Subject: Self-driving disinfection robots for our sites

We disinfect clinics, schools and stations under contract. At night one person now walks each building with a backpack sprayer. We want a robot that drives itself, fills rooms with a fine disinfectant mist and treats the floor beneath it with UVC light. We would take 100 a year, run them ourselves and pay for every repair.

It should carry 5.5 litres of ready-mixed, water-thin liquid and give at least 500 mL of mist an hour, from at least 1,250 mm above the floor. A slow floor pass should leave at least 2.5 mJ/cm² of UVC. A shift lasts 8 hours, about two thirds misting and one third floor passes. Staff must be able to swap the battery without tools. It must also charge at the docks we already own, which have two sprung contacts 60 mm apart, 97 mm above the floor, and give 29.4 V at up to 8 A.

Our rooms are tight. Please stay within 500 by 500 mm on the floor and 1.6 m in height, and let it turn on the spot between walls 650 mm apart. Filled, it may weigh 60 kg. It should travel at 0.8 m/s or more, climb 1:12 ramps and cross 10 mm door sills. Floors are often damp from the mist.

It must stop for people and before stairs. We want an emergency stop at least 600 mm above the floor. Trolleys will hit it, so a 45 N knock at its top must break nothing.

Our depots have hand tools only. A worn drive wheel with its motor should come out as a unit, and fuses should be reachable without unloading the top. We are aiming at about €10,000 a robot.

The designer's answer:

**What the rooms and the shift ask**

Filled, I plan for about 52 kg, or 510 N. A 1:12 ramp then pulls back with 510 × 0.083 = 42 N. The hardest moment is a 10 mm sill, met from a standstill on a damp floor. The mist has to leave high up, so a light mast stands on a small base and tipping matters. At €10,000 and 100 a year, moulds don't pay. I use bought units, cut sheet, bar and stock tube.

**Turning in 650 mm**

The base is 420 mm square with 35 mm corners. With the drive axle through its middle, it sweeps a circle of 565 mm. An axle near the rear edge would need only two casters, but the front corners of the same body would then sweep about 780 mm. So two 150 mm wheels sit in the middle and four 54 mm casters near the corners. To keep the mast upright, the casters' stems stand 180 mm out each way. Swung fully outward, their wheels widen the circle to 616 mm.

Four casters and two rigid wheels would lose grip in any dip, so each drive is sprung. At the foot of a 1:12 ramp the wheel has to drop 180 ÷ 12 ÷ 2 = 7.5 mm. I give it 12 mm down and 10 mm up, the height of a sill. With more drop, a pushed robot would lean further before its drives hang and hold it back.

**Making the mist**

Air nozzles need a compressor. Even 200 W for two thirds of a shift takes 1,070 Wh, more than the whole battery holds. An ultrasonic humidifier takes 45 W and gives 600 mL an hour. A complete bought one brings tank, dry-run cut-out and double insulation without any tooling. It needs 230 V, so a sealed 100 W inverter feeds it.

It lies across the deck between sheet-metal retainers. Its mist rises through a PVC socket and a 75 mm acrylic tube, 490 mm long, to a head with eight jets. O-rings hold tube and head, so both pull off by hand for cleaning. The stock tube's bore varies too much for O-rings, so both ends are bored to 70.4 mm. The head is printed in nylon powder, which forms its hollow chamber without a mould.

**Carrying the mast past the humidifier**

The mast must not load the humidifier's plastic neck. A bracket of 90 × 3 mm S355 flat bar straddles the appliance and is screwed through the deck into the frame rails. A foam gasket joins neck and socket. A 45 N knock at the head, 510 mm above the tube's foot, gives 23 N m. On the bored end's 9,260 mm³ that is 2.5 MPa, little for acrylic.

**Drive: torque, grip and brakes**

Each motor gives 0.32 N m at 3,000 rpm. Through 25:1, less losses, that is about 7 N m and 120 rpm at the wheel, or 0.94 m/s. Two wheels push 2 × 7 ÷ 0.075 = 187 N, against 42 N on the ramp. The reducer is rated at 20 N m, above the 14 N m peak.

On damp floors grip is the tighter limit. The spring gives 3.35 N/mm × 35 mm = 117 N, and the drive's own weight brings the tyre to 151 N. Stiffer springs would grip better but unload the casters, which keep the mast upright.

The motor brakes hold 0.16 × 25 = 4 N m a wheel, 107 N in all. A key switch frees them so that staff can push the robot.

The wheel carrier is milled from 6061 and slides on two chromed 12 mm rods in four sealed ball bushes. The wheel turns in two 6202 bearings. Its hub is dished, so that the tyre reaches back over the outer bearing. One carrier fits both sides.

**A base cut in half by its motors**

The motors lie on the axle line and almost meet, so they cut the 5 mm steel floor plate nearly in two. Two folded steel cheeks bridge the gap. They also hold the rods' tops, the springs and the battery rails, and carry the middle plate. One cheek shape serves both sides.

The battery slides in above the motors, between the cheeks. It holds 25.2 V × 34.8 Ah = 877 Wh. I estimate a shift's mean at 95 W, so 8 hours take 760 Wh.

**Seeing people, stairs and the dock**

A lidar looks out through a slot 216 to 260 mm above the floor. Three sonar pairs help it in front and one behind. Their mounts are cut out to straddle the nuts of the front casters, and the rear panel is cut away over those of the rear ones. Two range sensors watch the floor 575 mm ahead of the casters. I estimate a stop from full speed at 320 mm on a damp floor and 525 mm down a damp ramp, both with a cautious friction of 0.3. Two more watch behind, where speed is held to 0.25 m/s.

The stop button stands on the mast bracket. It opens the motor contactor, drops the drives' torque and applies the brakes.

The dock contacts are nickel-plated brass in an acetal block. They stand 10 mm out of the rear cover. When the robot backs in, its casters trail forward and the contacts are its rearmost points.

**UVC under the floor**

Two lamp boards lie in aluminium channels under the floor plate, which takes their heat. Their 36 UVC LEDs give 0.68 W. At 0.08 m/s over a 200 mm strip that is at most 4.25 mJ/cm², and I count on 3 after losses. The boards lie lower than the skirt's edge, so stray UVC has to be worked out and screened before release.

**Making 100 a year**

Most of the made pieces are laser-cut, and all brake bends but the mast bracket's have an inside radius of one thickness. Covers, middle plate and deck are 5052 aluminium. Covers and deck weigh about 5 kg; in steel of the same thickness they would add over 9 kg and break the 60 kg limit. The covers' corners are rolled. Tapped holes replace loose nuts where the sheet is thick enough. Carriers are milled; hubs, axles and spring parts are turned. The upper frame is sawn from 20 mm profile.

Motors, reducers, casters, bushes, battery, sensors and power units are bought.

**Cables, assembly and repair**

Power units sit on the middle plate, computer and controller on a tray above. The front sonars and the step sensor have a grommet of their own, away from the motor cables. The motor cables need slack for the suspension's 22 mm.

Assembly starts at the floor plate with lamps and casters, then cheeks, drives, front and rear fittings, middle plate, electronics, top rails, lower covers and hood, deck, humidifier, rear cover and mast.

For repair, the robot is raised and a jack put under the drive, which leaves downward once its motor is unplugged and four screws are out. The upper rear cover comes off with eight screws, deck and humidifier in place, and bares the fuse block. The 30 A main fuse lies deeper, ahead of the contactor. The battery needs one wing latch and its handle.

**Check against the brief**

- Floor space: met, 467 × 467 mm of 500 × 500 with the casters swung outward. Height: met, 1,266 of 1,600 mm. Turning circle: met, 616 of 650 mm with the casters swung outward.
- Filled mass: about 52 kg by estimate; to be weighed.
- Speed: met, 0.94 m/s against 0.8.
- Liquid: met, 5.5 litres. Outlet height: met, about 1,260 mm against 1,250.
- Mist: the humidifier is rated at 600 mL/h; what condenses in the tube is to be tested. Which disinfectant will you use? Alcohol would crack the acrylic and make a mist that burns.
- UVC dose: about 3 mJ/cm² on average at 0.08 m/s; to be tested. The strip's edges get less, so their dose has to be worked out and the pass slowed until they get 2.5. At travelling speed there is no useful dose.
- 8-hour shift: 760 of 877 Wh by estimate; to be tested. A pack worn below 87% falls short and must be replaced.
- Ramps: met, 187 N of drive and 107 N of brake against 42 N. At the foot of a damp ramp the tyres still grip with 2 × 126 N × 0.35 = 88 N.
- Sills: I estimate 119 N for a 10 mm sill from rest. The tyres give 211 N dry (friction 0.7) but 106 N damp (0.35). Dry, to be tested; missed damp from a standstill, where the robot needs a run-up. Stronger springs don't help: to climb the edge from rest, a 150 mm wheel needs a friction of √(75² − 65²) ÷ 65 = 0.58 at any load. May we lay rubber wedges, 10 × 12 = 120 mm long, at sills that get wet? Each door must still swing clear of them.
- Stopping for people and stairs: to be tested near the floor, missed at mast height. Nothing looks out there, so table tops and shelves must be mapped as closed areas. A map misses a moved table, so range sensors must also look ahead and behind from the mast bracket. How many it takes to cover the mast and the 359 mm wide humidifier has to be worked out; their view through the mist has to be tested.
- Emergency stop: met, 721 mm against 600.
- 45 N knock: the tube has ample strength; the whole mast is to be tested, above all the bracket's top, where the bore leaves 19 mm of its width. Alone, that strip would see 11.5 N m ÷ 29.1 mm³ = 395 MPa, above S355's 355. The socket's help has to be worked out, or the bar made thicker. Stability is the weak spot, the price of a narrow base and a high outlet. At worst the casters trail inward and touch the floor 180 − 26 = 154 mm from the axle. A steady 22 N at the head of the filled robot then lifts two of them, and it leans by 12 ÷ 154 = 0.078 until the drives hang. I estimate its centre of gravity 8 mm behind the axle and 270 mm up. That leaves a lever of 154 − 8 − 270 × 0.078 = 125 mm, so on a level floor 510 × 0.125 ÷ 1.26 = 51 N tips it. With the stems at 154 mm, 38 N would do; with a tube 170 mm longer, 45 N. On a 1:12 ramp the lever shrinks to 102 mm, and 41 N tips it. A sudden 45 N that doesn't let go can still throw it over, so knocks on the filled robot are to be tested, once wider-set casters or low ballast have brought the ramp's 41 N above 45.
- Dock: met, contacts at 60 mm centres, 97 mm up; the 36 V diode module, fused at 10 A, takes 29.4 V and 8 A.
- Battery swap: met, one wing latch and no tools. Drive removal: met, with a jack and the robot raised by at least 218 − 65 = 153 mm, the drive's height with its spring free less the skirt's. Fuses: met for the fuse block; the reach to the main fuse and to the charge and precharge fuses is to be tested, and access to the humidifier's own has to be worked out.
- Price: not costed. The bought humidifier, the sheet and bar without moulds, and the shared carriers and cheeks serve it.

The model that follows still has a blind mast. I won't release it before that is put right and damp sills can be crossed from a standstill.

design.py (build123d, millimetres) builds the pieces and their assembly, and ends with product, the parts list, where each made piece names the folder of its shop programs. Its other words: bodies: what moves as one, the first standing still; joins: how the copies of a body hold; joints: a tree, each at 0 in the pose drawn; stops: copies that meet at the end of a range; couples: gears, screws, belts and cables; rolls: how it runs on the floor; springs: their two ends; cables: drawn only; order: each copy with the way it comes from, and how far; show: about six seconds of the product at work; along: threaded on before the wire is fixed; carries: the load of its use; yearly: how many are made in a year; spec: the ratings, loads, sizes and flows of such a product; drives: what moves each axis; tools: tool points with their payload; tolerances: datums, sizes and fits that matter, by piece. Part 1 of 4:

FILE: design.py
"""Disinfection spray robot: a differential-drive platform that carries an ultrasonic humidifier and a mist tube.

The lidar looks along -y, so the robot's right side is -x. Of two like copies, the first is the right one.
"""
from functools import cache
from math import asin, atan, degrees, radians, sqrt, tan

from build123d import *


SIDES = (-1, 1)
UP, DOWN, FRONT, REAR = (0, 0, 1), (0, 0, -1), (0, -1, 0), (0, 1, 0)
STAND = (Align.CENTER, Align.CENTER, Align.MIN)
HANG = (Align.CENTER, Align.CENTER, Align.MAX)
PITCH = {3: 0.5, 4: 0.7, 5: 0.8, 6: 1, 10: 1.5}
CLEAR = {3: 3.4, 4: 4.5, 5: 5.5, 6: 6.6, 10: 10.5}
CLINCH_HOLE = {3: 4.2, 4: 5.4, 5: 6.4}
SINK = 6.72  # countersink for ISO 10642 M3
HOLE_16, HOLE_22 = (16.3, 14.1), (22.3, 24.1, 3.2)  # panel holes: M16 with two flats; IEC 60947-5-1 with its key notch

# Stock thicknesses; brake bends have an inside radius of one thickness
SKIN, THIN, STEEL, PLATE, DROP_T, DECK_T = 2.5, 2, 3, 5, 6, 3

# Body
HALF, CORNER = 210, 35
INNER = HALF - SKIN
Z_SKIRT, Z_SLOT, Z_HOOD, Z_DECK = 65, 216, 260, 425
Z_UNDER = 67  # the floor plate's underside
Z_FLOOR, Z_MIDDLE, Z_EAVES = Z_UNDER + PLATE, Z_SLOT - PLATE, Z_DECK - DECK_T
LEDGE_R = 4
SEAM_Y, SEAM_GAP, SEAM_SCREW = -67, 0.5, 11.5
LOWER_SCREW_Z, UPPER_SCREW_Z = (77, 140), (301, 375)
ANGLE_X, ANGLE_SCREW_Z, ANGLE_W, ANGLE_HOLE = 111, 102, 24, 17
WINDOW_Y, WINDOW_Z = 177, (130, 195)
MULLION_X = (150, 160)
TAB_MARK, TAB_AT = (13, 0.6, 0.3), (137, 94)
LUG_X, LUG_Y, LUG_HOLE, LUG_SIZE = 132, -5, 5.5, (24, 10.5)  # the side lugs slide past the retainers' nuts
STRAP = (46, 106)
DECK_HOLES, DECK_HOLE_D = [(137, -108), (189, -108)], 10
WALL_ANGLE, WALL_LENGTH, WALL_MIDDLE = 28, 174, (129, -109)
WALL_FOOT, WALL_SCREW = 21, (45, 13.5)
NOTCH_HALF, NOTCH_Y, PASSAGE_HALF, PASSAGE_Y = 32, -153, 48, -120
CEILING_EDGE = (50, -138)

# Frame
WHEEL_WELL, MOTOR_WELL, PLUG_BAY = (114, 196, 84), 40, (72, -62)
CHEEK_X, CHEEK_HALF, CHEEK_FOOT, CHEEK_TOP, ARCH_Z = 114, 150, 76, 148, 118
CHEEK_SCREW_X, CHEEK_SCREW_Y, MIDDLE_SCREW = 86, (62, 117), (134, 70)
POST_SIZE, POST_Y, POST_FOOT_Y, POST_HEAD_Y = (12, 45), -71, -87, -56
POST_X, POST_THREAD = INNER - POST_SIZE[0] / 2, 9
PANEL_Y, PANEL_HALF, PANEL_FLANGE, PANEL_NOTCH, PANEL_SCREW = 180, 206, (130, 24), 20, (70, 166)
PROFILE, PROFILE_CORE, PROFILE_THREAD, PROFILE_CUP, PROFILE_SINK = 20, 4.2, 16, 9, 6.5
UPRIGHT_X, UPRIGHT_Y, RAIL_Y, DECK_BOLT_Y = 165, (-42, 80), 116, (-20, 50)
Z_RAIL = Z_EAVES - PROFILE / 2
UPRIGHT_L, SIDE_RAIL_L, CROSS_RAIL_L = Z_EAVES - PROFILE - Z_SLOT, 2 * RAIL_Y - PROFILE, 2 * UPRIGHT_X + PROFILE
SIDE_RAIL_BOLTS, CROSS_RAIL_BOLTS = [SIDE_RAIL_L / 2 + y for y in UPRIGHT_Y], [PROFILE / 2, CROSS_RAIL_L - PROFILE / 2]
Z_TRAY, TRAY_Y, TRAY_LIP, TRAY_SCREW, TRAY_HALF = 330, (-58, 96), 28, 17, UPRIGHT_X - PROFILE / 2 - 0.2
UPRIGHT_BOLTS = [Z_TRAY + TRAY_SCREW - Z_SLOT, UPRIGHT_L - (Z_TRAY + TRAY_SCREW - Z_SLOT)]  # either end may be up
GROMMETS, GROMMET_D, LEAD_HOLE, DOCK_HOLE = [(62, -102), (178, 125)], 26, 10, 22
SIGNAL_GROMMET = (0, -102)  # for the sensors' leads alone, away from the motors' cables

# Drives, in the order of the axle from the reducer's face outward
WHEEL_D, TYRE, RIM_D, DISH_D = 150, (24, 68), 106, 96
SIDEWALL = (58, 66, 1)  # the sunk ring between the tyre's bead and its shoulder
Z_AXLE = WHEEL_D / 2
CARRIER_X, CARRIER_T, CARRIER_BOSS, BOSS_D, CARRIER_PAD, CARRIER_CUP = 125, 20, 41, 46, 34, (10, 4)
SADDLE, SADDLE_THREAD, LEAD_IN = 35, 10, 0.4
PILOT_D, PILOT_H, FLANGE_PCD = 50, 3, 70  # reducer flange, 60 frame
BEARING_D, BEARING_W, AXLE_D, COLLAR_D, COLLAR_W, LIP_D, END_PLAY = 35, 11, 15, 19, 13, 30, 0.3  # 6202
OUTER_BEARING = PILOT_H + BEARING_W + COLLAR_W
SPACER_Z, SPACER_W, SPACER_D, SPACER_BORE = OUTER_BEARING + BEARING_W, 5, 20, 15.25
HUB_Z, HUB_FACE, HUB_GROOVE, HUB_CUP = SPACER_Z + SPACER_W, 62, (31, 47, 58), 26
STUB_D, STUB_END, AXLE_END, AXLE_THREAD, AXLE_SEAT = 14, -17, 61.5, 16, AXLE_D + 0.01  # k5
KEY_W, KEY_L, KEY_SEAT, KEY_HUB, KEY_Z = 5, 14, 3, 2.3, (-7, 52)  # DIN 6885 A
MOTOR_D, REDUCER_L, MOTOR_L, BRAKE_L, ENCODER_L, RATIO = 60, 58, 38, 14, 11, 25  # a flat motor, whose shaft carries the sun
MOTOR_LEADS, MOTOR_BOX, MOTOR_PLUG, MOTOR_FLANGE = (-70, -84), (14, 34), (10, 16), 6

# Suspension: each drive rolls up and down two rods on four ball bushes, which drag by some 8 N under full braking
RISE, DROOP, SPRING_X = 10, 12, CARRIER_X + CARRIER_T / 2
ROD_D, ROD_Y, ROD_L, ROD_THREAD, ROD_SEAT, ROD_SCREW_HOLE = 12, 56, 147, 12, 12.1, 6.2
ROD_GROUND, ROD_CHROME = 11.96, 0.015  # 11.99 when plated: 12 g6
BUSH_D, BUSH_L, BUSH_PRESS, BUSH_PLAY = 19, 28, 0.02, 0.02  # ISO 10285 series 1; the play is over 12, as pressed in
BUSH_SEAT = 18.98  # 19 M7: the press alone holds each bush, also in warm aluminium
SLEEVE_W, SLEEVE_TOP, TOE = 24, 116, (80, 11)
SLEEVE_PROUD, ROD_X = SLEEVE_W - CARRIER_T, CARRIER_X + CARRIER_T - SLEEVE_W / 2
# 3.35 N/mm and 117 N as fitted: 151 N on the tyre, 126 at the foot of a 1:12 ramp and 111 at full droop
SPRING_D, SPRING_WIRE, SPRING_COILS, SPRING_FITTED, SPRING_FREE = 22, 2.5, 16, 70, 105
SEAT_D, SEAT_T, SEAT_H, SEAT_SPIGOT, SEAT_CUP, SEAT_SINK = 24, 3, 13, 16, 9, 5.5
Z_SEAT = Z_AXLE + SADDLE
Z_SPRING = Z_SEAT + SEAT_T
BUFFER_D, BUFFER_H, BUFFER_Y, Z_BUMP = 15, 8, 73, Z_SEAT + SEAT_H + RISE
SLEEVE_FOOT = Z_UNDER + BUFFER_H + DROOP - Z_AXLE
DROP_HOLES, DROP_RIM = [(0, 41), (-33, -2)], 10  # from the rod
GUIDE_COLLAR = Z_MIDDLE - STEEL - Z_SPRING - SPRING_FITTED
GUIDE_L, GUIDE_THREADS = Z_MIDDLE - STEEL - Z_BUMP - BUFFER_H, (10, 8)

# Casters: place, and the way in which each wheel trails
CASTER_X, CASTER_Y, CASTER_D, CASTER_W, TRAIL, CASTER_HUB = 180, 180, 54, 25, 26, 38
CASTER_ROOM = (11, 18)  # half the width, and the height, kept free round a caster's nut and stud
CASTERS = {"front right": (-1, -1, 48), "front left": (1, -1, 126), "rear right": (-1, 1, -35), "rear left": (1, 1, 215)}

# Battery bay
PACK_W, PACK_H, PACK_Y, Z_PACK = 204, 58, (-90, 183), 132
Z_BAY = Z_PACK + PACK_H / 2
RAIL_SECTION, RAIL_LEDGE, RAIL_WEB, RAIL_L, RAIL_SCREW, RAIL_THREAD = (18, 22), 10, 8, 264, 92, 10
RAIL_MIDDLE = PACK_Y[0] + RAIL_L / 2
RAIL_Z = {level: Z_BAY + level * (PACK_H / 2 + RAIL_LEDGE / 2 + play) for level, play in ((-1, 0.05), (1, 1))}
STOP_W, STOP_H, STOP_SCREW, PLUG_NOSE, PLUG_SCREW = 70, 110, (26, 14), (36, 16, 12), 27
PLUG_X, PLUG_LEAD = -12, 2.5  # off the middle, so that the pack mates one way up only; the lead-ins gather 5 mm
PACK_GIVE = 4  # what the pack's buffers may yield before it touches stop or socket
STOP_Y = PACK_Y[0] - PACK_GIVE
PACK_BUFFER, BUFFER_BRACKET, BUFFER_SCREW = 19, (29, 37, 56), (24, 18)
HANDLE, HANDLE_D, HANDLE_PIVOT = (120, 46), 8, (8, 22)  # 112 x 50 clear when folded out
LATCH_X, CHARGE_X, SWITCH_X = -124, 136, 178
DOCK_X, Z_DOCK, DOCK_BLOCK, DOCK_PAD, DOCK_SCREW_X = 30, 97, (110, 46, 16.5), (96, 32, 9.5), 45
CONTACT_HEAD, CONTACT_D, CONTACT_THREAD, DOCK_THREAD, DOCK_R = (24, 3), 12, 16, 12, 6
CONTACT_L = DOCK_BLOCK[2] + DOCK_PAD[2] - 0.2  # the washer squeezes the block this much, then seats on the brass

# Sensors and lamps
Z_SONAR, SONAR_PITCH, SONAR_HOLE, SONAR_BODY, SONAR_CAN = 123, 26, 18, (46, 22, 10), (16, 10)
SONAR_Y, SONAR_SCREW, SONAR_FOOT, SONAR_PLUG = 187, 17, (17, 15.5), 12
LIDAR, LIDAR_Y, Z_LIDAR, LIDAR_BODY, LIDAR_H = 60, -176, 165, 47, 86
LIDAR_WEB_Y, LIDAR_SCREW, LIDAR_FOOT, LIDAR_PLUG = -142, (22, 8), (20, -117), (10, 38, 30)
STEP_SENSOR, STEP_AT, STEP_SCREW, STEP_LEAD, STEP_WEB = (72, 20, 17), (22, -176), 22, 10, 4
DROP_SENSOR, SENSOR_SCREW, SENSOR_PLUG = (30, 14, 8), 10.5, (8, 6)
SENSOR_MOUNT_W, SENSOR_MARGIN = 34, 10
# A mount: its flap's tilt, the sensor's place up the flap, and its foot's length
# The front pair looks out of the slot at the floor 575 ahead of the casters. From 0.94 m/s the stop takes 320 on a damp floor
# (friction 0.3), and 525 down a damp 1:12 ramp
FRONT_SENSOR_AT, FRONT_MOUNT, SENSOR_TOE, SENSOR_WINDOW, SENSOR_WINDOW_Y = (150, -130), (65, 18, 16), 7, (16, 28), -46
# The rear pair looks through the rear wrap at the floor 230 behind the trailing casters. From 0.25 m/s the stop takes 40
REAR_SENSOR_AT, REAR_MOUNT, REAR_MOUNT_SCREW, REAR_WINDOW, REAR_WINDOW_Z = (160, 170), (45, 36, 24), (10, 16), (18, 16), 228
LAMP_Y, LAMP_BOARD, LAMP_CHANNEL, LAMP_SCREWS, LAMP_LEAD, LAMP_PORT = 142, (200, 35), (40, 8, 2), (16, 80), -48, 12
BOARD_T = 1.6

# Electrics
ESTOP_AT, ESTOP_BOX, ESTOP_SCREW, ESTOP_GLAND = (-116, 118), (60, 46), 18, (10, 10)  # the button stands 720 above the floor
SHELF_H, SHELF_W, SHELF_LEG, SHELF_SCREW = 225, 52, 30, (15, 20)
MAINS_AT, STOP_SOCKET_AT, ANTENNA_AT, DECK_SOCKET, ANTENNA_STUD = (80, 150), (ESTOP_AT[0], 150), (-20, 168), (14, 31), 12
FAN_AT, FAN, FAN_PITCH, FILTER, FILTER_MAT, FILTER_WEB = (-90, 345), (60, 15), 50, (64, 8), (54, 5), 4.5
CONTROLLER, CONTROLLER_AT, CONTROLLER_HOLE, STANDOFF_H = (124, 124), (-83, 19), 57, 10
Z_CONTROLLER = Z_TRAY + STANDOFF_H
CONTROLLER_PLUGS = {"lamps": (-45, 54), "fan": (-35, 54), "inverter": (-26, 54), "release": (-13, 54), "contactor": (13, 54), "stop": (28, 54),
                    "supply": (43, 54), "torque off": (-32, -54), "drivers": (-14, -54), "computer": (22, -54), "charger": (42, -54),
                    "floor sensors": (-55, -38), "hood sensors": (-55, -14), "rear sensors": (-55, 16)}
BOND_AT, EAR, PLUG_H, TERMINAL_T, TERMINAL_BARREL = (-125, 192), 10, 6, 0.8, (7.4, 7)
# Boxed units: level, middles, case size, plugs on the lid
UNITS = {
    "Motor driver": (Z_SLOT, [(-80, 12), (80, 12)], (68, 110, 28),
                     {"motor": (-12, -43), "feedback": (14, -43), "power": (0, 43), "return": (20, 43), "bus in": (-22, -12), "bus out": (22, -12),
                      "torque off in": (-22, -27), "torque off out": (22, -27)}),
    "Main fuse": (Z_SLOT, [(0, -66)], (60, 24, 22), {"battery": (0, 0), "switch": (20, 0), "charge": (-20, 0)}),
    "Contactor": (Z_SLOT, [(0, 10)], (44, 56, 34),
                  {"in": (10, 18), "right": (-12, 0), "left": (12, 0), "inverter": (-10, 18), "coil": (10, -18), "precharge": (-10, -18)}),
    "Fuse block": (Z_SLOT, [(89, 128)], (76, 52, 30),
                   {"in": (26, 14), "drives": (-26, -14), "computer": (26, -14), "lidar": (0, -14), "controller": (-26, 14), "negative": (0, 14),
                    "inverter return": (-26, 0), "right return": (-10, 0), "left return": (10, 0), "charge return": (26, 0)}),
    "Inverter": (Z_SLOT, [(-62, 122)], (130, 70, 40), {"in": (10, -22), "return": (30, -22), "out": (50, 20), "remote": (-35, 20), "earth": (-52, -20)}),
    "Charge diode": (Z_SLOT, [(174, 15)], (36, 50, 18), {"cord": (10, 16), "dock": (-10, 16), "return": (-10, 0), "sense": (10, 0), "out": (0, -16)}),
    "Computer": (Z_TRAY + THIN, [(78, -6)], (100, 96, 36),
                 {"power": (34, 20), "lidar": (-10, -36), "serial": (-36, -15), "antenna": (-36, 34)}),
    "Computer converter": (Z_TRAY + THIN, [(106, 74)], (56, 36, 22), {"in": (-14, -4), "out": (14, 4)}),
    "Lidar converter": (Z_TRAY + THIN, [(24, 74)], (56, 36, 22), {"in": (14, -4), "out": (-14, 0)}),
}

# Humidifier, measured from the deck
BASE_FOOT, BASE_TOP, FOOT_H, BASE_H, MIST_H = (359, 170), (356, 167), 16, 112, 274
HOOD_X, TANK_X, MOULD_WALL, SHOULDER_R = (-175, -76), (-73, 176), 2.5, 14
NECK_D, NECK_H, NECK_BAND, GRIP_X, GRIP_D = 68, 29, 6, 50, 102
DIAL_X, DIAL_Z, DIAL_FACE, DIAL_T = (8, 157), (34, 96), -84.8, 1.5
KNOB_X, KNOB_Z, PILOT_AT, KNOB_TURN = (61, 120), 68, (23, 64), 135
FEET = (150, 58)
PEGS, PEG_D, PEG_L, PEG_WELL = [(x, s * 63) for x in (-55, 158) for s in SIDES], 14.4, 10, 15  # they keep the tank over its valve pin
BASIN_X, BASIN_HALF, BASIN_Z, ATOMISER_Y, DUCT_AT, FLOAT_X, CORD_Z = (-165, 95), 45, 76, 20, (-125, 61), -40, 55
RETAINER_PLAY, END_RETAINER, RETAINER_FOOT, RETAINER_HOLE, END_SCREW_Y = 0.6, (31, 22, 60), 17, 11.5, 43
FACE_RETAINER, FACE_RETAINER_X, FACE_SCREW_X = (85, 113), -27, 27
RETAINER_BORE = 5.5  # wide for M4, so that the humidifier can be set under the socket

# Bracket, tube and head
TUBE_X, TUBE_D, TUBE_WALL, TUBE_L = -135, 75, 3, 490
BRACKET_W, BRACKET_H, BRACKET_SPAN, BRACKET_TOE, BRACKET_R, BRACKET_SCREW = 90, 331, (96, 80), 131, 12, 26  # width: stock flat bar
Z_TUBE = Z_DECK + BRACKET_H
Z_SOCKET = Z_TUBE - STEEL
TUBE_SEAT, TUBE_SEAT_L, TUBE_LEAD = 70.4, 48, (0.7, 2)  # bored, since the stock tube's bore strays by over a millimetre
SPIGOT_D, MIST_BORE = TUBE_SEAT - 0.4, 58
BRACKET_LEAN = degrees(atan((BRACKET_SPAN[0] - BRACKET_SPAN[1]) / (BRACKET_H - STEEL)))
BRACKET_FOOT_R = 2 * STEEL  # S355 bears no tighter bend
BRACKET_RADII, BRACKET_BORE = (BRACKET_FOOT_R, BRACKET_R, BRACKET_R, BRACKET_FOOT_R), SPIGOT_D + 0.6
SOCKET_UP, SOCKET_DOWN, SOCKET_D, SOCKET_PCD, SOCKET_LOBE, SOCKET_THREAD = 47, 31, 82, 88, 7, 15
RING_D, RING_CORD, RING_GROOVE, SOCKET_RINGS, HEAD_RING = 66, 2.5, 3.4, (16, 36), -12
CUP_D, GASKET_T, GASKET_SQUEEZE = NECK_D + 1, 6, 1.9
GASKET_D, Z_GASKET = CUP_D + 0.6, Z_DECK + MIST_H + NECK_H - GASKET_SQUEEZE
SOCKET_CUP = Z_GASKET + GASKET_T - (Z_SOCKET - SOCKET_DOWN)
HEAD_D, HEAD_FOOT, HEAD_H, HEAD_SPIGOT = 96, 78, 20, 18
JETS, JET_D, JET_CIRCLE, JET_TILT = 8, 15, 60, 25


# ---------------------------------------------------------------- places

def on(spot, out=UP):
    """The place of a piece whose z points out of a face."""
    return Plane(spot, z_dir=out).location


def both(x, ys):
    return [(s * x, y) for s in SIDES for y in ys]


def at_level(spots, z, out=UP):
    return [on((x, y, z), out) for x, y in spots]


def seen_from_above(places, spots):
    """Spots of a piece, on each of its places."""
    return [tuple((place * Pos(x, y)).position)[:2] for place in places for x, y in spots]


def on_axle(side, along=0):
    """z runs outward along the axle from the reducer's face, and y points up."""
    return Plane((side * (CARRIER_X + along), 0, Z_AXLE), (0, side, 0), (side, 0, 0)).location


def on_rear(x, z, y=HALF, out=REAR):
    return Plane((x, y, z), (1, 0, 0), out).location


def on_leg(x, height):
    """On the outside of the tube bracket's rear leg, from the deck."""
    return Pos(x, BRACKET_SPAN[0] - (height - STEEL) * tan(radians(BRACKET_LEAN)), height) * Rot(BRACKET_LEAN - 90, 0, 0)


def on_flap(mount):
    """The place of a drop sensor on its mount."""
    tilt, rise, _ = mount
    return Rot(180 - tilt, 0, 0) * Pos(0, rise)


def ears(size):
    """A boxed unit is screwed down by two ears, at the ends of its longer side."""
    return [(s * (size[0] + EAR) / 2, 0) if size[0] > size[1] else (0, s * (size[1] + EAR) / 2) for s in SIDES]


def unit_screws(level):
    return [(x + u, y + v) for z, middles, size, _ in UNITS.values() if z == level for x, y in middles for u, v in ears(size)]


CHEEKS = [Pos(0, 0, Z_FLOOR) * Rot(0, 0, turn) for turn in (180, 0)]
ROD_SPOTS = both(ROD_X, (-ROD_Y, ROD_Y))
DROP_STOPS = [Plane((sx * ROD_X, sy * ROD_Y, Z_UNDER - DROP_T / 2), (sx, 0, 0), (0, 0, sx * sy)).location for sx in SIDES for sy in SIDES]
BUSHES = [Pos(x, y, Z_AXLE + z) for x, y in ROD_SPOTS for z in (SLEEVE_FOOT + 2 * LEAD_IN, SLEEVE_TOP - 2 * LEAD_IN - BUSH_L)]
MOTOR_PLUGS = [on((s * (CARRIER_X + along), -MOTOR_BOX[0], Z_AXLE + MOTOR_BOX[1]), FRONT) for s in SIDES for along in MOTOR_LEADS]
BUFFER_BRACKETS = [Pos(s * (CHEEK_X - STEEL), PACK_Y[0] - BUFFER_H, Z_BAY) * Rot(0, 90 - 90 * s, 0) for s in SIDES]
CASTER_PLACES = [Pos(sx * CASTER_X, sy * CASTER_Y) * Rot(0, 0, way) for sx, sy, way in CASTERS.values()]
ANGLES = [Pos(x, y, Z_FLOOR) * Rot(0, 0, 0 if y < 0 else 180) for y in (-INNER, INNER) for x in (-ANGLE_X, ANGLE_X)]
SONARS = [Pos(-HALF + CORNER, CORNER - HALF, Z_FLOOR) * Rot(0, 0, -45) * Pos(0, -4), Pos(0, -SONAR_Y, Z_FLOOR),
          Pos(HALF - CORNER, CORNER - HALF, Z_FLOOR) * Rot(0, 0, 45) * Pos(0, -4)]
REAR_SONAR = Pos(0, SONAR_Y, Z_SLOT) * Rot(0, 0, 180)
SENSOR_MOUNTS = [Pos(s * FRONT_SENSOR_AT[0], FRONT_SENSOR_AT[1], Z_HOOD + SKIN) * Rot(0, 0, s * SENSOR_TOE) for s in SIDES]
REAR_MOUNTS = [Pos(s * REAR_SENSOR_AT[0], REAR_SENSOR_AT[1], Z_SLOT) * Rot(0, 0, 180) for s in SIDES]
FRONT_SENSORS = [place * on_flap(FRONT_MOUNT) for place in SENSOR_MOUNTS]
REAR_SENSORS = [place * on_flap(REAR_MOUNT) for place in REAR_MOUNTS]
LAMPS = [Pos(0, s * LAMP_Y, Z_UNDER) * Rot(180, 0, 0) for s in SIDES]
WALLS = [Pos(s * WALL_MIDDLE[0], WALL_MIDDLE[1], Z_SLOT) * Rot(0, 0, s * WALL_ANGLE) for s in SIDES]
FRONT_LUGS = [Pos(s * LUG_X, -INNER, Z_EAVES - PLATE) for s in SIDES]
REAR_LUGS = [*(Pos(s * INNER, LUG_Y, Z_EAVES - PLATE) * Rot(0, 0, s * 90) for s in SIDES),
             *(Pos(s * LUG_X, INNER, Z_EAVES - PLATE) * Rot(0, 0, 180) for s in SIDES)]
STRAPS = [Plane.YZ.shift_origin((0, SEAM_Y, sum(UPPER_SCREW_Z) / 2)).offset(x).location for x in (-INNER, INNER - PLATE)]
BATTERY_RAILS = [Pos(s * (CHEEK_X - STEEL), RAIL_MIDDLE, RAIL_Z[level]) * Rot(0, 0, 90 - 90 * s) * Rot(90 + 90 * level, 0, 0)
                 for s in SIDES for level in SIDES]
END_RETAINERS = [Rot(0, 0, turn) * Pos(BASE_FOOT[0] / 2 + RETAINER_PLAY, 0, Z_DECK) for turn in (180, 0)]
FACE_RETAINERS = [Pos(FACE_RETAINER_X, 0, Z_DECK) * Rot(0, 0, turn) * Pos(0, BASE_FOOT[1] / 2 + RETAINER_PLAY) for turn in (180, 0)]
ON_DECK = Pos(0, 0, Z_DECK)
ON_SHELF = Pos(*ESTOP_AT, Z_DECK + SHELF_H)
KNOBS = [on_rear(x, Z_DECK + KNOB_Z, DIAL_FACE, FRONT) for x in KNOB_X]

POST_SEAM_HOLES = [on((POST_SIZE[0] / 2, SEAM_Y + s * SEAM_SCREW - POST_Y, z - Z_FLOOR), (1, 0, 0)) for s in SIDES for z in LOWER_SCREW_Z]
POST_ENDS = [on((0, POST_FOOT_Y - POST_Y, 0), DOWN), on((0, POST_HEAD_Y - POST_Y, Z_MIDDLE - Z_FLOOR))]
STRAP_HOLES = [(SEAM_SCREW, z - sum(UPPER_SCREW_Z) / 2) for z in UPPER_SCREW_Z]
BUFFER_BRACKET_HOLES = [on((-STEEL, -BUFFER_SCREW[0], s * BUFFER_SCREW[1]), (-1, 0, 0)) for s in SIDES]
SENSOR_HOLES, REAR_MOUNT_HOLES = both(SENSOR_SCREW, [0]), both(REAR_MOUNT_SCREW[0], REAR_MOUNT_SCREW[1:])
LAMP_HOLES = [(s * x, 0) for s in SIDES for x in LAMP_SCREWS]
SHELF_HOLES = [on_leg(ESTOP_AT[0] - TUBE_X + s * SHELF_SCREW[0], SHELF_H - SHELF_SCREW[1]) for s in SIDES]  # on the bracket
CHEEK_HOLES = [(CHEEK_SCREW_X, s * y) for s in SIDES for y in CHEEK_SCREW_Y]
FLANGE_HOLES = [tuple(p.position)[:2] for p in PolarLocations(FLANGE_PCD / 2, 4, 45)]
SOCKET_HOLES = [tuple(p.position)[:2] for p in PolarLocations(SOCKET_PCD / 2, 3, 90)]
FAN_HOLES = both(FAN_PITCH / 2, (-FAN_PITCH / 2, FAN_PITCH / 2))
BOARD_HOLES = [(k * CONTROLLER_HOLE, s * CONTROLLER_HOLE) for k in (-1, 0, 1) for s in SIDES]
CHEEK_SPOTS = seen_from_above(CHEEKS, CHEEK_HOLES)
ANGLE_SPOTS = seen_from_above(ANGLES, [(0, ANGLE_HOLE)])
SONAR_SPOTS, REAR_SONAR_SPOTS = (seen_from_above(places, both(SONAR_FOOT[0], SONAR_FOOT[1:])) for places in (SONARS, [REAR_SONAR]))
REAR_MOUNT_SPOTS = seen_from_above(REAR_MOUNTS, REAR_MOUNT_HOLES)
STOP_SPOTS = seen_from_above([Pos(PLUG_X, STOP_Y)], both(STOP_SCREW[0], STOP_SCREW[1:]))
LIDAR_SPOTS, PANEL_SPOTS = both(LIDAR_FOOT[0], LIDAR_FOOT[1:]), both(PANEL_SCREW[0], PANEL_SCREW[1:])
STEP_SPOTS = [(STEP_AT[0] + s * STEP_SCREW, STEP_AT[1]) for s in SIDES]
LEAD_SPOTS = [(LAMP_LEAD, -LAMP_Y), (LAMP_LEAD, LAMP_Y), (STEP_AT[0] + STEP_LEAD, STEP_AT[1])]
LAMP_SPOTS = seen_from_above(LAMPS, LAMP_HOLES)
DOCK_SPOTS = both(DOCK_SCREW_X, [INNER - DOCK_BLOCK[2] / 2])
MIDDLE_SPOTS = both(MIDDLE_SCREW[0], (-MIDDLE_SCREW[1], MIDDLE_SCREW[1]))
WALL_SPOTS = seen_from_above(WALLS, both(WALL_SCREW[0], WALL_SCREW[1:]))
UPRIGHT_SPOTS = both(UPRIGHT_X, UPRIGHT_Y)
GROMMET_SPOTS = [(s * x, y) for x, y in GROMMETS for s in SIDES] + [SIGNAL_GROMMET]
STANDOFF_SPOTS = seen_from_above([Pos(*CONTROLLER_AT)], BOARD_HOLES)
LUG_SPOTS = seen_from_above(FRONT_LUGS + REAR_LUGS, [(0, LUG_HOLE)])
RETAINER_SPOTS = (seen_from_above(END_RETAINERS, [(RETAINER_HOLE, s * END_SCREW_Y) for s in SIDES])
                  + seen_from_above(FACE_RETAINERS, both(FACE_SCREW_X, [RETAINER_HOLE])))
BRACKET_SPOTS = [(TUBE_X + x, y) for x, y in both(BRACKET_SCREW, (-RAIL_Y, RAIL_Y))]
DECK_BOLT_SPOTS = both(UPRIGHT_X, DECK_BOLT_Y)
DROP_SPOTS = seen_from_above(DROP_STOPS, DROP_HOLES)
FLOOR_THREADS = {5: CHEEK_SPOTS + ANGLE_SPOTS + STOP_SPOTS + LIDAR_SPOTS + PANEL_SPOTS + DROP_SPOTS, 4: SONAR_SPOTS + STEP_SPOTS, 3: LAMP_SPOTS}
TRAY_SPOTS = unit_screws(Z_TRAY + THIN)
MIDDLE_THREADS = WALL_SPOTS + REAR_SONAR_SPOTS + REAR_MOUNT_SPOTS + unit_screws(Z_SLOT) + [BOND_AT]
PANEL_GROMMETS = both(DOCK_X, [Z_DOCK])


# ---------------------------------------------------------------- features

def bent(corners, t, radii=None):
    """The section of a bent sheet. corners trace one face, with the metal on their left; radii are the inside ones."""
    near = [Vector(c) for c in corners]
    ways = [(b - a).normalized() for a, b in zip(near, near[1:])]
    lefts = [Vector(-w.Y, w.X) for w in ways]
    far = [p + (m + n) * t / (1 + m.dot(n)) for p, m, n in zip(near, [lefts[0], *lefts], [*lefts, lefts[-1]])]
    with BuildSketch() as section:
        Polygon(*near, *far[::-1], align=None)
        for k, r in enumerate(radii or [t] * (len(near) - 2), 1):
            inside, outside = (far[k], near[k]) if ways[k - 1].cross(ways[k]).Z > 0 else (near[k], far[k])
            fillet(section.vertices().sort_by_distance(outside)[0], r + t)
            fillet(section.vertices().sort_by_distance(inside)[0], r)
    return section.sketch


def outline(corners):
    """A polygon; a corner (x, y, r) is rounded."""
    points = [c[:2] for c in corners]
    clockwise = sum((b[0] - a[0]) * (b[1] + a[1]) for a, b in zip(points, points[1:] + points[:1])) > 0
    with BuildSketch() as shape:
        Polygon(*(points[::-1] if clockwise else points), align=None)
        for x, y, r in (c for c in corners if len(c) == 3):
            fillet(shape.vertices().sort_by_distance((x, y))[0], r)
    return shape.sketch


def mirrored(half):
    """The corners of a whole outline from those of its +x half."""
    return [*half, *((-c[0], *c[1:]) for c in half[::-1])]


def turned(profile, mode=Mode.ADD):
    """Revolves corners (r, z) about z."""
    revolve(Plane.XZ * outline(profile), Axis.Z, mode=mode)


def block(xs, ys, zs, mode=Mode.ADD):
    with Locations((sum(xs) / 2, sum(ys) / 2, sum(zs) / 2)):
        Box(*(abs(b - a) for a, b in (xs, ys, zs)), mode=mode)


def rod(d, z0, z1, spots=((0, 0),), mode=Mode.ADD):
    with Locations(*at_level(spots, min(z0, z1))):
        Cylinder(d / 2, abs(z1 - z0), align=STAND, mode=mode)


def bore(d, z0, z1, spots=((0, 0),)):
    rod(d, z0, z1, spots, Mode.SUBTRACT)


def drill(places, d, depth):
    with Locations(*places):
        Cylinder(d / 2, depth, align=HANG, mode=Mode.SUBTRACT)


def tap(places, d, depth):
    """Blind threads, with the core hole three pitches deeper."""
    drill(places, d, depth)
    drill(places, d - PITCH[d], depth + 3 * PITCH[d])


def countersink(places, depth):
    with Locations(*places):
        CounterSinkHole(CLEAR[3] / 2, SINK / 2, depth, 90)


def window(plane, middle, size, r, depth):
    extrude(plane * Pos(*middle) * outline(mirrored([(size[0] / 2, -size[1] / 2, r), (size[0] / 2, size[1] / 2, r)])),
            amount=depth, both=True, mode=Mode.SUBTRACT)


def flatted_hole():
    across, flats = HOLE_16
    with BuildSketch() as shape:
        Circle(across / 2)
        Rectangle(across, flats, mode=Mode.INTERSECT)
    return shape.sketch


def notched_hole():
    across, over_notch, notch = HOLE_22
    with BuildSketch() as shape:
        Circle(across / 2)
        Rectangle(notch, over_notch - across / 2, align=(Align.CENTER, Align.MIN))
    return shape.sketch


def grille(plane, depth):
    with BuildSketch(plane) as slots:
        for row in range(-21, 22, 7):
            with Locations((0, row)):
                SlotOverall(round(2 * sqrt((FILTER_MAT[0] / 2)**2 - row**2)), 4)
    extrude(slots.sketch, amount=depth, mode=Mode.SUBTRACT)


def hexagon(flats, z0, z1, mode=Mode.ADD):
    with BuildSketch(Plane.XY.offset(z0)) as shape:
        RegularPolygon(flats / 2, 6, major_radius=False)
    extrude(shape.sketch, amount=z1 - z0, mode=mode)


# ---------------------------------------------------------------- frame

def make_floor_plate():
    inside, outside, end = WHEEL_WELL
    with BuildPart() as part:
        with BuildSketch():
            RectangleRounded(2 * INNER - 1, 2 * INNER - 1, CORNER - SKIN - 0.5)
        extrude(amount=PLATE)
        well = [(*PLUG_BAY, 5), (PLUG_BAY[0], -MOTOR_WELL, 5), (inside, -MOTOR_WELL, 5), (inside, -end, 5), (outside, -end, 5), (outside, end, 5),
                (inside, end, 5), (inside, MOTOR_WELL, 5)]
        extrude(outline(mirrored(well)), amount=PLATE, mode=Mode.SUBTRACT)
        bore(CLEAR[10], 0, PLATE, both(CASTER_X, (-CASTER_Y, CASTER_Y)))
        bore(LEAD_HOLE, 0, PLATE, LEAD_SPOTS)
        bore(CLEAR[5], 0, PLATE, DOCK_SPOTS)
        bore(CLEAR[4], 0, PLATE, both(POST_X, [POST_FOOT_Y]))
        for d, spots in FLOOR_THREADS.items():
            bore(d, 0, PLATE, spots)
    return part.part


def make_cheek():
    """Bridges the motor well, and carries the battery rails, the spring, the rods' tops and the middle plate. It is the same both ways round."""
    height = Z_MIDDLE - Z_FLOOR
    section = bent([(CHEEK_FOOT, 0), (CHEEK_X, 0), (CHEEK_X, height - STEEL), (CHEEK_TOP, height - STEEL)], STEEL)
    rail_holes = [on((CHEEK_X, s * (RAIL_MIDDLE + u * RAIL_SCREW), RAIL_Z[level] - Z_FLOOR), (1, 0, 0))
                  for s in SIDES for u in SIDES for level in SIDES]
    with BuildPart() as part:
        extrude(Plane.XZ * section, amount=CHEEK_HALF, both=True)
        window(Plane.YZ.offset(CHEEK_X), (0, 0), (2 * MOTOR_WELL, 2 * (ARCH_Z - Z_FLOOR)), 25, CHEEK_X)
        drill(rail_holes, CLEAR[4], STEEL)
        drill([on((CHEEK_X, s * (PACK_Y[0] - BUFFER_H - BUFFER_SCREW[0]), Z_BAY - Z_FLOOR + u * BUFFER_SCREW[1]), (1, 0, 0))
               for s in SIDES for u in SIDES], CLINCH_HOLE[5], STEEL)
        bore(ROD_SEAT, height - STEEL, height, ROD_SPOTS[2:])
        bore(CLEAR[5], 0, STEEL, CHEEK_HOLES)
        bore(CLEAR[5], height - STEEL, height, [(SPRING_X, 0)])
        bore(CLINCH_HOLE[5], height - STEEL, height, MIDDLE_SPOTS[2:])
        bore(12, height - STEEL, height, [(132, s * 125) for s in SIDES])  # room for the tips of the units' screws
    return part.part


def make_middle_plate():
    """The floor of the lidar slot, and the power deck behind it."""
    with BuildPart() as part:
        with BuildSketch():
            RectangleRounded(2 * HALF, 2 * HALF, CORNER)
        extrude(amount=PLATE)
        fillet(part.edges().group_by(Axis.Z)[-1], LEDGE_R)
        notch = [(NOTCH_HALF, -HALF), (NOTCH_HALF, NOTCH_Y), (PASSAGE_HALF, NOTCH_Y, 3), (PASSAGE_HALF, PASSAGE_Y, 3)]
        extrude(outline(mirrored(notch)), amount=PLATE, mode=Mode.SUBTRACT)
        bore(GROMMET_D, 0, PLATE, GROMMET_SPOTS)
        bore(ROD_D + 2, 0, PLATE, ROD_SPOTS + both(SPRING_X, [0]))
        bore(CLEAR[5], 0, PLATE, MIDDLE_SPOTS + UPRIGHT_SPOTS + PANEL_SPOTS)
        bore(CLEAR[4], 0, PLATE, both(POST_X, [POST_HEAD_Y]))
        bore(4, 0, PLATE, MIDDLE_THREADS)
    return part.part


def make_rear_panel():
    height, (flange_half, flange) = Z_MIDDLE - Z_FLOOR, PANEL_FLANGE
    bay, spots = Z_BAY - Z_FLOOR, [(x, y - PANEL_Y) for x, y in PANEL_SPOTS]
    with BuildPart() as part:
        extrude(Plane.YZ * bent([(-flange, 0), (0, 0), (0, height), (-flange, height)], THIN), amount=PANEL_HALF, both=True)
        for s in SIDES:
            for zs in ((0, CASTER_ROOM[1]), (height - 3 * THIN, height)):
                block((s * flange_half, s * PANEL_HALF), (-flange, 0), zs, Mode.SUBTRACT)
        block((-PANEL_NOTCH, PANEL_NOTCH), (-flange, 0), (height - 3 * THIN, height), Mode.SUBTRACT)  # under the rear sonar's screws
        window(Plane.XZ, (0, bay), (PACK_W + 4, PACK_H + 4), 2, THIN)
        for hole, xs in ((flatted_hole(), (LATCH_X, CHARGE_X)), (notched_hole(), (-SWITCH_X, SWITCH_X))):
            for x in xs:
                extrude(Plane.XZ * Pos(x, bay) * hole, amount=THIN, mode=Mode.SUBTRACT)
        drill([on_rear(x, z - Z_FLOOR, 0) for x, z in PANEL_GROMMETS], DOCK_HOLE, THIN)
        bore(CLEAR[5], 0, THIN, spots)
        bore(CLINCH_HOLE[5], height - THIN, height, spots)
    return part.part


def make_cover_post():
    """Stands behind the lower seam and takes the screws of both lower covers."""
    with BuildPart() as part:
        Box(*POST_SIZE, Z_MIDDLE - Z_FLOOR, align=STAND)
        drill(POST_SEAM_HOLES, 3, POST_SIZE[0])
        tap(POST_ENDS, 4, POST_THREAD)
    return part.part


def make_cover_angle():
    rise = ANGLE_SCREW_Z - Z_FLOOR
    with BuildPart() as part:
        extrude(Plane.YZ * bent([(0, rise + 10), (0, 0), (ANGLE_HOLE + 8, 0)], STEEL), amount=ANGLE_W / 2, both=True)
        bore(CLEAR[5], 0, STEEL, [(0, ANGLE_HOLE)])
        drill([on((0, 0, rise), FRONT)], 3, STEEL)
    return part.part


def profile_corners():
    """20 x 20 framing profile, slot 6."""
    half = PROFILE / 2
    slot = [(3.1, half), (3.1, half - 1.8), (5.5, half - 1.8), (5.5, half - 3.4), (2.8, half - 6.1)]
    side = [(half, half, 1), *mirrored(slot)]
    turns = [(1, 0), (0, 1), (-1, 0), (0, -1)]
    return [(x * c - y * s, x * s + y * c, *r) for c, s in turns for x, y, *r in side]


def profile(length):
    extrude(outline(profile_corners()), amount=length)
    bore(PROFILE_CORE, 0, length)


def rail_bolt_holes(spots):
    places = [on((0, PROFILE / 2, z), REAR) for z in spots]
    drill(places, CLEAR[5], PROFILE)
    drill(places, PROFILE_CUP, PROFILE_SINK)


def make_upright():
    with BuildPart() as part:
        profile(UPRIGHT_L)
        drill([on((0, 0, 0), DOWN), on((0, 0, UPRIGHT_L))], 5, PROFILE_THREAD)
        rail_bolt_holes(UPRIGHT_BOLTS)
    return part.part


def make_side_rail():
    with BuildPart() as part:
        profile(SIDE_RAIL_L)
        drill([on((0, 0, 0), DOWN), on((0, 0, SIDE_RAIL_L))], 5, PROFILE_THREAD)
        rail_bolt_holes(SIDE_RAIL_BOLTS)
    return part.part


def make_cross_rail():
    with BuildPart() as part:
        profile(CROSS_RAIL_L)
        rail_bolt_holes(CROSS_RAIL_BOLTS)
    return part.part


def make_tray():
    with BuildPart() as part:
        section = bent([(-TRAY_HALF, TRAY_LIP), (-TRAY_HALF, 0), (TRAY_HALF, 0), (TRAY_HALF, TRAY_LIP)], THIN)
        extrude(Plane.XZ.offset(-TRAY_Y[1]) * section, amount=TRAY_Y[1] - TRAY_Y[0])
        drill([on((s * TRAY_HALF, y, TRAY_SCREW), (s, 0, 0)) for s in SIDES for y in UPRIGHT_Y], CLINCH_HOLE[5], THIN)
        bore(CLINCH_HOLE[4], 0, THIN, TRAY_SPOTS)
        bore(CLINCH_HOLE[3], 0, THIN, STANDOFF_SPOTS)
    return part.part


def make_deck():
    with BuildPart() as part:
        with BuildSketch():
            RectangleRounded(2 * HALF, 2 * HALF, CORNER)
        extrude(amount=DECK_T)
        countersink(at_level(LUG_SPOTS, DECK_T), DECK_T)
        bore(DECK_HOLE_D, 0, DECK_T, DECK_HOLES)
        bore(CLEAR[5], 0, DECK_T, BRACKET_SPOTS + DECK_BOLT_SPOTS)
        bore(CLINCH_HOLE[4], 0, DECK_T, RETAINER_SPOTS)
        bore(HOLE_16[0], 0, DECK_T, [ANTENNA_AT])
        for spot in (MAINS_AT, STOP_SOCKET_AT):
            extrude(Pos(*spot) * flatted_hole(), amount=DECK_T, mode=Mode.SUBTRACT)
    return part.part


# ---------------------------------------------------------------- covers

def cover(way, height, start=0):
    """A wrap from seam to seam, round the front (-1) or the rear (1)."""
    edge = SEAM_Y + way * SEAM_GAP / 2
    corners = [(way * HALF, edge), (way * HALF, way * HALF), (-way * HALF, way * HALF), (-way * HALF, edge)]
    extrude(Pos(0, 0, start) * bent(corners, SKIN, [CORNER - SKIN] * 2), amount=height - start)


def seam_screws(way, levels, base=0):
    return [on((s * HALF, SEAM_Y + way * SEAM_SCREW, z - base), (s, 0, 0)) for s in SIDES for z in levels]


def skirt_screws(way, base=0):
    return seam_screws(way, LOWER_SCREW_Z, base) + [on((s * ANGLE_X, way * HALF, ANGLE_SCREW_Z - base), (0, way, 0)) for s in SIDES]


def make_lower_front_cover():
    level, neutral = Z_SONAR - Z_SKIRT, CORNER - SKIN / 2
    with BuildPart() as part:
        cover(-1, Z_MIDDLE - SEAM_GAP - Z_SKIRT)
        countersink(skirt_screws(-1, Z_SKIRT), SKIN)
        drill([on((s * SONAR_PITCH / 2, -HALF, level), FRONT) for s in SIDES], SONAR_HOLE, SKIN)
        for s in SIDES:
            window(Plane.XZ.offset(HALF), (s * TAB_AT[0], TAB_AT[1] - Z_SKIRT), TAB_MARK[:2], 0.2, TAB_MARK[2])
        # Round holes of the flat blank, as they lie after the corners are rolled
        for s in SIDES:
            for u in SIDES:
                heading = s * 45 + u * degrees(asin(SONAR_PITCH / 2 / neutral))
                centre = Pos(s * (HALF - CORNER), CORNER - HALF, level) * Rot(0, 0, heading)
                for r in (CORNER - 8, CORNER + 1):
                    with BuildSketch(Plane(centre * Plane.XZ.offset(r).location)):
                        Ellipse(r * tan(SONAR_HOLE / 2 / neutral), SONAR_HOLE / 2)
                loft(ruled=True, mode=Mode.SUBTRACT)
    return part.part


def make_lower_rear_cover():
    height = WINDOW_Z[1] - WINDOW_Z[0]
    with BuildPart() as part:
        cover(1, Z_MIDDLE - SEAM_GAP - Z_SKIRT)
        countersink(skirt_screws(1, Z_SKIRT), SKIN)
        for s in SIDES:  # the corner windows' ends lie square to the rolled sheet
            centre, start = HALF - CORNER, degrees(asin((WINDOW_Y - HALF + CORNER) / CORNER))
            reach = 2 * CORNER
            corner = [(s * MULLION_X[1], centre), (s * centre, centre), (s * (centre + reach), centre + reach * tan(radians(start))),
                      (s * (centre + reach), centre + reach), (s * MULLION_X[1], centre + reach)]
            extrude(Plane.XY.offset(WINDOW_Z[0] - Z_SKIRT) * outline(corner), amount=height, mode=Mode.SUBTRACT)
        window(Plane.XZ.offset(-HALF), (0, sum(WINDOW_Z) / 2 - Z_SKIRT), (2 * MULLION_X[0], height), 3, SKIN)
        window(Plane.XZ.offset(-HALF), (0, Z_DOCK - Z_SKIRT), (DOCK_PAD[0] + 2, DOCK_PAD[1] + 2), DOCK_R + 1, SKIN)
    return part.part


def make_upper_front_cover():
    with BuildPart() as part:
        cover(-1, Z_EAVES - Z_HOOD)
    return part.part


def make_upper_rear_cover():
    with BuildPart() as part:
        cover(1, Z_EAVES - Z_SLOT, SEAM_GAP)
        countersink(seam_screws(1, UPPER_SCREW_Z, Z_SLOT), SKIN)
        # Rear sonar, drop sensors' windows and fan grille
        for s in SIDES:
            window(Plane.XZ.offset(-HALF), (s * REAR_SENSOR_AT[0], REAR_WINDOW_Z - Z_SLOT), REAR_WINDOW, 2, SKIN)
        drill([on_rear(s * SONAR_PITCH / 2, Z_SONAR - Z_FLOOR) for s in SIDES], SONAR_HOLE, SKIN)
        drill([on_rear(FAN_AT[0] + x, FAN_AT[1] + z - Z_SLOT) for x, z in FAN_HOLES], CLEAR[4], SKIN)
        grille(Plane(on_rear(FAN_AT[0], FAN_AT[1] - Z_SLOT, INNER)), SKIN)
    return part.part


def make_slot_ceiling():
    with BuildPart() as part:
        half = [(INNER, -INNER, CORNER - SKIN), (INNER, SEAM_Y - 1), (INNER - 22, SEAM_Y - 1), CEILING_EDGE]
        extrude(outline(mirrored(half)), amount=SKIN)
        for place in SENSOR_MOUNTS:
            window(Plane(Pos(0, 0, -Z_HOOD) * place), (0, SENSOR_WINDOW_Y), SENSOR_WINDOW, 2, SKIN)
    return part.part


def make_slot_wall():
    half, start = WALL_LENGTH / 2, 2 * SKIN + 1
    with BuildPart() as part:
        extrude(Plane.YZ * bent([(0, Z_HOOD - SEAM_GAP - Z_SLOT), (0, 0), (WALL_FOOT, 0)], SKIN), amount=half, both=True)
        for s in SIDES:
            extrude(outline([(s * half, start), (s * half, WALL_FOOT), (s * (half - WALL_FOOT + start), WALL_FOOT)]), amount=SKIN, mode=Mode.SUBTRACT)
        bore(CLEAR[4], 0, SKIN, both(WALL_SCREW[0], WALL_SCREW[1:]))
    return part.part

def make_lug():
    """Welded inside a cover's top edge; takes a deck screw."""
    with BuildPart() as part:
        extrude(outline(mirrored([(LUG_SIZE[0] / 2, 0), (LUG_SIZE[0] / 2, LUG_SIZE[1], 4)])), amount=PLATE)
        bore(3, 0, PLATE, [(0, LUG_HOLE)])
    return part.part


def make_seam_strap():
    """Welded inside the upper front cover; the rear cover is screwed to it."""
    with BuildPart() as part:
        with BuildSketch():
            RectangleRounded(*STRAP, 4)
        extrude(amount=PLATE)
        bore(3, 0, PLATE, STRAP_HOLES)
    return part.part


# ---------------------------------------------------------------- drives and suspension

def carrier_outline():
    """A pad for the reducer under the spring's saddle, and on each side a sleeve for a rod, with a toe that lands on the drop stop's buffer."""
    inside, outside, (toe, toe_h) = ROD_Y - SLEEVE_W / 2, ROD_Y + SLEEVE_W / 2, TOE
    return outline(mirrored([(CARRIER_PAD, -CARRIER_PAD, 8), (CARRIER_PAD, SLEEVE_FOOT, 9), (toe, SLEEVE_FOOT, 2), (toe, SLEEVE_FOOT + toe_h, 2),
                             (outside, SLEEVE_FOOT + toe_h, 9), (outside, SLEEVE_TOP, 2), (inside, SLEEVE_TOP, 2), (inside, SADDLE, 9)]))


def sleeve_mouths(z, out):
    return [on((s * ROD_Y, z, ROD_X - CARRIER_X), out) for s in SIDES]


def make_wheel_carrier():
    with BuildPart() as part:
        extrude(Plane.XY.offset(-SLEEVE_PROUD) * carrier_outline(), amount=SLEEVE_W)
        between = ROD_Y - SLEEVE_W / 2
        block((-between, between), (-CARRIER_PAD, SLEEVE_TOP), (-SLEEVE_PROUD, 0), Mode.SUBTRACT)  # the reducer's face
        rod(BOSS_D, 0, CARRIER_BOSS)
        bore(PILOT_D, 0, PILOT_H)
        bore(BEARING_D, 0, SPACER_Z + END_PLAY)
        bore(LIP_D, 0, CARRIER_BOSS)
        drill(sleeve_mouths(SLEEVE_TOP, REAR), BUSH_SEAT, SLEEVE_TOP - SLEEVE_FOOT)
        mouths = [e for e in part.edges().filter_by(GeomType.CIRCLE)
                  if (round(2 * e.radius), round(e.arc_center.Z)) in ((PILOT_D, 0), (BEARING_D, PILOT_H), (BUSH_D, ROD_X - CARRIER_X))]
        chamfer(mouths, LEAD_IN)
        bore(CLEAR[5], 0, CARRIER_T, FLANGE_HOLES)
        bore(CARRIER_CUP[0], CARRIER_T - CARRIER_CUP[1], CARRIER_T, FLANGE_HOLES)
        tap([on((0, SADDLE, CARRIER_T / 2), REAR)], 5, SADDLE_THREAD)
    return part.part


def make_drop_stop():
    """Carries a rod and the buffer under the carrier's toe, either way up. With four screws out, the whole drive comes out downward."""
    (_, far), (reach, _), rim = *DROP_HOLES, DROP_RIM
    with BuildPart() as part:
        extrude(outline([(rim, -rim, 5), (rim, far + rim, 6), (-rim, far + rim, 6), (reach - rim, rim / 2, 6), (reach - rim, -rim, 5)]),
                amount=DROP_T / 2, both=True)
        bore(ROD_SCREW_HOLE, -DROP_T, DROP_T)
        bore(4, -DROP_T, DROP_T, [(0, BUFFER_Y - ROD_Y)])
        bore(CLEAR[5], -DROP_T, DROP_T, DROP_HOLES)
    return part.part


def make_guide_rod():
    """Hardened shafting, ground under size for its chrome; it is screwed to its drop stop, and its top enters the cheek."""
    r = ROD_GROUND / 2
    with BuildPart() as part:
        turned([(0, 0), (r - 0.5, 0), (r, 0.5), (r, ROD_L - 2), (r - 1, ROD_L), (0, ROD_L)])
        tap([on((0, 0, 0), DOWN)], 6, ROD_THREAD)
    return part.part


def make_guide_bush():
    """A sealed linear ball bearing, drawn free; its bore closes by some 0.02 in its seat."""
    return ring(BUSH_D + BUSH_PRESS, ROD_D + BUSH_PLAY + BUSH_PRESS, BUSH_L)


def axle_profile(stock=0.0):
    """stock: left on the two bearing seats for grinding."""
    stub, seat, collar, journal = (STUB_D - 0.02) / 2, AXLE_SEAT / 2 + stock, COLLAR_D / 2, (AXLE_D - 0.02) / 2
    inner = PILOT_H + BEARING_W
    return [(0, STUB_END), (stub - 0.6, STUB_END), (stub, STUB_END + 0.6), (stub, PILOT_H - 0.5), (seat, PILOT_H + stock), (seat, inner),
            (collar, inner), (collar, OUTER_BEARING), (seat, OUTER_BEARING), (seat, SPACER_Z), (journal, SPACER_Z + 0.5),
            (journal, AXLE_END - 0.6), (journal - 0.6, AXLE_END), (0, AXLE_END)]


def key_outline():
    with BuildSketch() as shape:
        SlotOverall(KEY_L, KEY_W, rotation=90)
    return shape.sketch


def key_places():
    return [Plane((0, d / 2 - KEY_SEAT, z), (-1, 0, 0), REAR) for d, z in zip((STUB_D, AXLE_D), KEY_Z)]


def make_axle():
    with BuildPart() as part:
        turned(axle_profile())
        for plane in key_places():
            extrude(plane * key_outline(), amount=KEY_W, mode=Mode.SUBTRACT)
        tap([on((0, 0, AXLE_END))], 6, AXLE_THREAD)
    return part.part


def make_key():
    with BuildPart() as part:
        extrude(key_outline(), amount=KEY_W)
    return part.part


def ring(outer, inner, height):
    with BuildPart() as part:
        rod(outer, 0, height)
        bore(inner, 0, height)
    return part.part


def make_axle_spacer():
    return ring(SPACER_D, SPACER_BORE, SPACER_W)


def hub_dish():
    return [(DISH_D / 2, TYRE[0]), (DISH_D / 2, HUB_Z), (AXLE_D / 2 + 0.5, HUB_Z), (AXLE_D / 2, HUB_Z + 0.5)]


def hub_rim():
    (z0, z1), r = TYRE, RIM_D / 2
    return [(r - 1, z0), (r, z0 + 1), (r, z1 - 1), (r - 1, z1)]


def make_hub():
    """Dished, so that the tyre stands over the outer bearing."""
    (z0, z1), (groove_in, groove_out, groove_z), seat = TYRE, HUB_GROOVE, AXLE_D / 2
    with BuildPart() as part:
        turned([*hub_dish()[::-1], *hub_rim(), (groove_out, z1), (groove_out, groove_z), (groove_in, groove_z), (groove_in, z1),
                (HUB_CUP / 2, z1), (HUB_CUP / 2, HUB_FACE), (seat, HUB_FACE)])
        block((-KEY_W / 2, KEY_W / 2), (0, seat + KEY_HUB), (z0, z1), Mode.SUBTRACT)  # DIN 6885 keyway
    return part.part


def make_tyre():
    (z0, z1), seat, (bead, shoulder, sunk) = TYRE, RIM_D / 2 + 0.03, SIDEWALL
    with BuildPart() as part:
        turned([(seat, z0), (WHEEL_D / 2, z0, 7), (WHEEL_D / 2, z1, 7), (seat, z1)])
        for z, floor in ((z0, z0 + sunk), (z1, z1 - sunk)):
            turned([(bead, z), (bead + sunk, floor), (shoulder - sunk, floor), (shoulder, z)], Mode.SUBTRACT)
    return part.part


def motor_flange(z0, z1):
    with BuildSketch(Plane.XY.offset(z0)) as shape:
        RectangleRounded(MOTOR_D, MOTOR_D, 4)
    extrude(shape.sketch, amount=z1 - z0)


def make_reducer_case():
    with BuildPart() as part:
        motor_flange(-9, 0)
        motor_flange(-REDUCER_L, 7 - REDUCER_L)
        rod(MOTOR_D, -REDUCER_L, 0)
        rod(PILOT_D - 0.02, 0, PILOT_H)
        bore(28.1, -REDUCER_L, PILOT_H)
        bore(52, 4 - REDUCER_L, -24)
        bore(40, -REDUCER_L, 2 - REDUCER_L)
        bore(5, -9, 0, FLANGE_HOLES)
        bore(4, -REDUCER_L, 7 - REDUCER_L, FLANGE_HOLES)
    return part.part


def make_reducer_carrier():
    with BuildPart() as part:
        rod(28, -24.2, PILOT_H - 1)
        rod(48, -32, -24.2)
        rod(20, 4.1 - REDUCER_L, -32, [tuple(p.position)[:2] for p in PolarLocations(15.5, 3)])
        bore(STUB_D, STUB_END - 2, PILOT_H)
        block((-KEY_W / 2, KEY_W / 2), (0, STUB_D / 2 + KEY_HUB), (STUB_END - 2, PILOT_H), Mode.SUBTRACT)
    return part.part


def make_reducer_sun():
    with BuildPart() as part:
        rod(10.8, 2 - REDUCER_L, -32.1)
        bore(8, -REDUCER_L, -44)
    return part.part


def make_motor_stator():
    (box_half, box_rise), (z1, z0), face = MOTOR_BOX, MOTOR_LEADS, -REDUCER_L
    with BuildPart() as part:
        rod(MOTOR_D, face - MOTOR_L, face)
        motor_flange(face - MOTOR_FLANGE, face)
        rod(39.97, face, face + 1.8)
        block((-box_half, box_half), (0, box_rise + 6), (z0 - 7, z1 + 7))
        bore(36.6, face - MOTOR_L + 6, face - 6)
        bore(8.05, face - MOTOR_L, face + 2)
        bore(CLEAR[4], face - MOTOR_FLANGE, face, FLANGE_HOLES)
    return part.part


def make_motor_rotor():
    with BuildPart() as part:
        rod(8, -REDUCER_L - MOTOR_L - BRAKE_L - 1, -44)
        rod(36, -REDUCER_L - MOTOR_L + 6.2, -REDUCER_L - 6.2)
    return part.part


def make_motor_plug():
    across, length = MOTOR_PLUG
    with BuildPart() as part:
        rod(across, 0, length / 2)
        rod(across - 2, length / 2, length)
    return part.part


def make_brake():
    """4 N m at the wheel: over twice what a 1:12 ramp asks. The tyre passes it from a friction of 0.35."""
    with BuildPart() as part:
        rod(44, -BRAKE_L, 0)
        bore(32, -4.4, 0)
        bore(12, -BRAKE_L, 0)
    return part.part


def make_encoder():
    with BuildPart() as part:
        rod(44, -ENCODER_L, 0)
        bore(14, -5, 0)
    return part.part


def seat_profile():
    r, hole, cup = SEAT_SPIGOT / 2, CLEAR[5] / 2, SEAT_CUP / 2
    return [(hole, 0), (SEAT_D / 2, 0), (SEAT_D / 2, SEAT_T), (r, SEAT_T), (r, SEAT_H - 1), (r - 1, SEAT_H), (cup, SEAT_H),
            (cup, SEAT_H - SEAT_SINK), (hole, SEAT_H - SEAT_SINK)]


def make_spring_seat():
    with BuildPart() as part:
        turned(seat_profile())
    return part.part
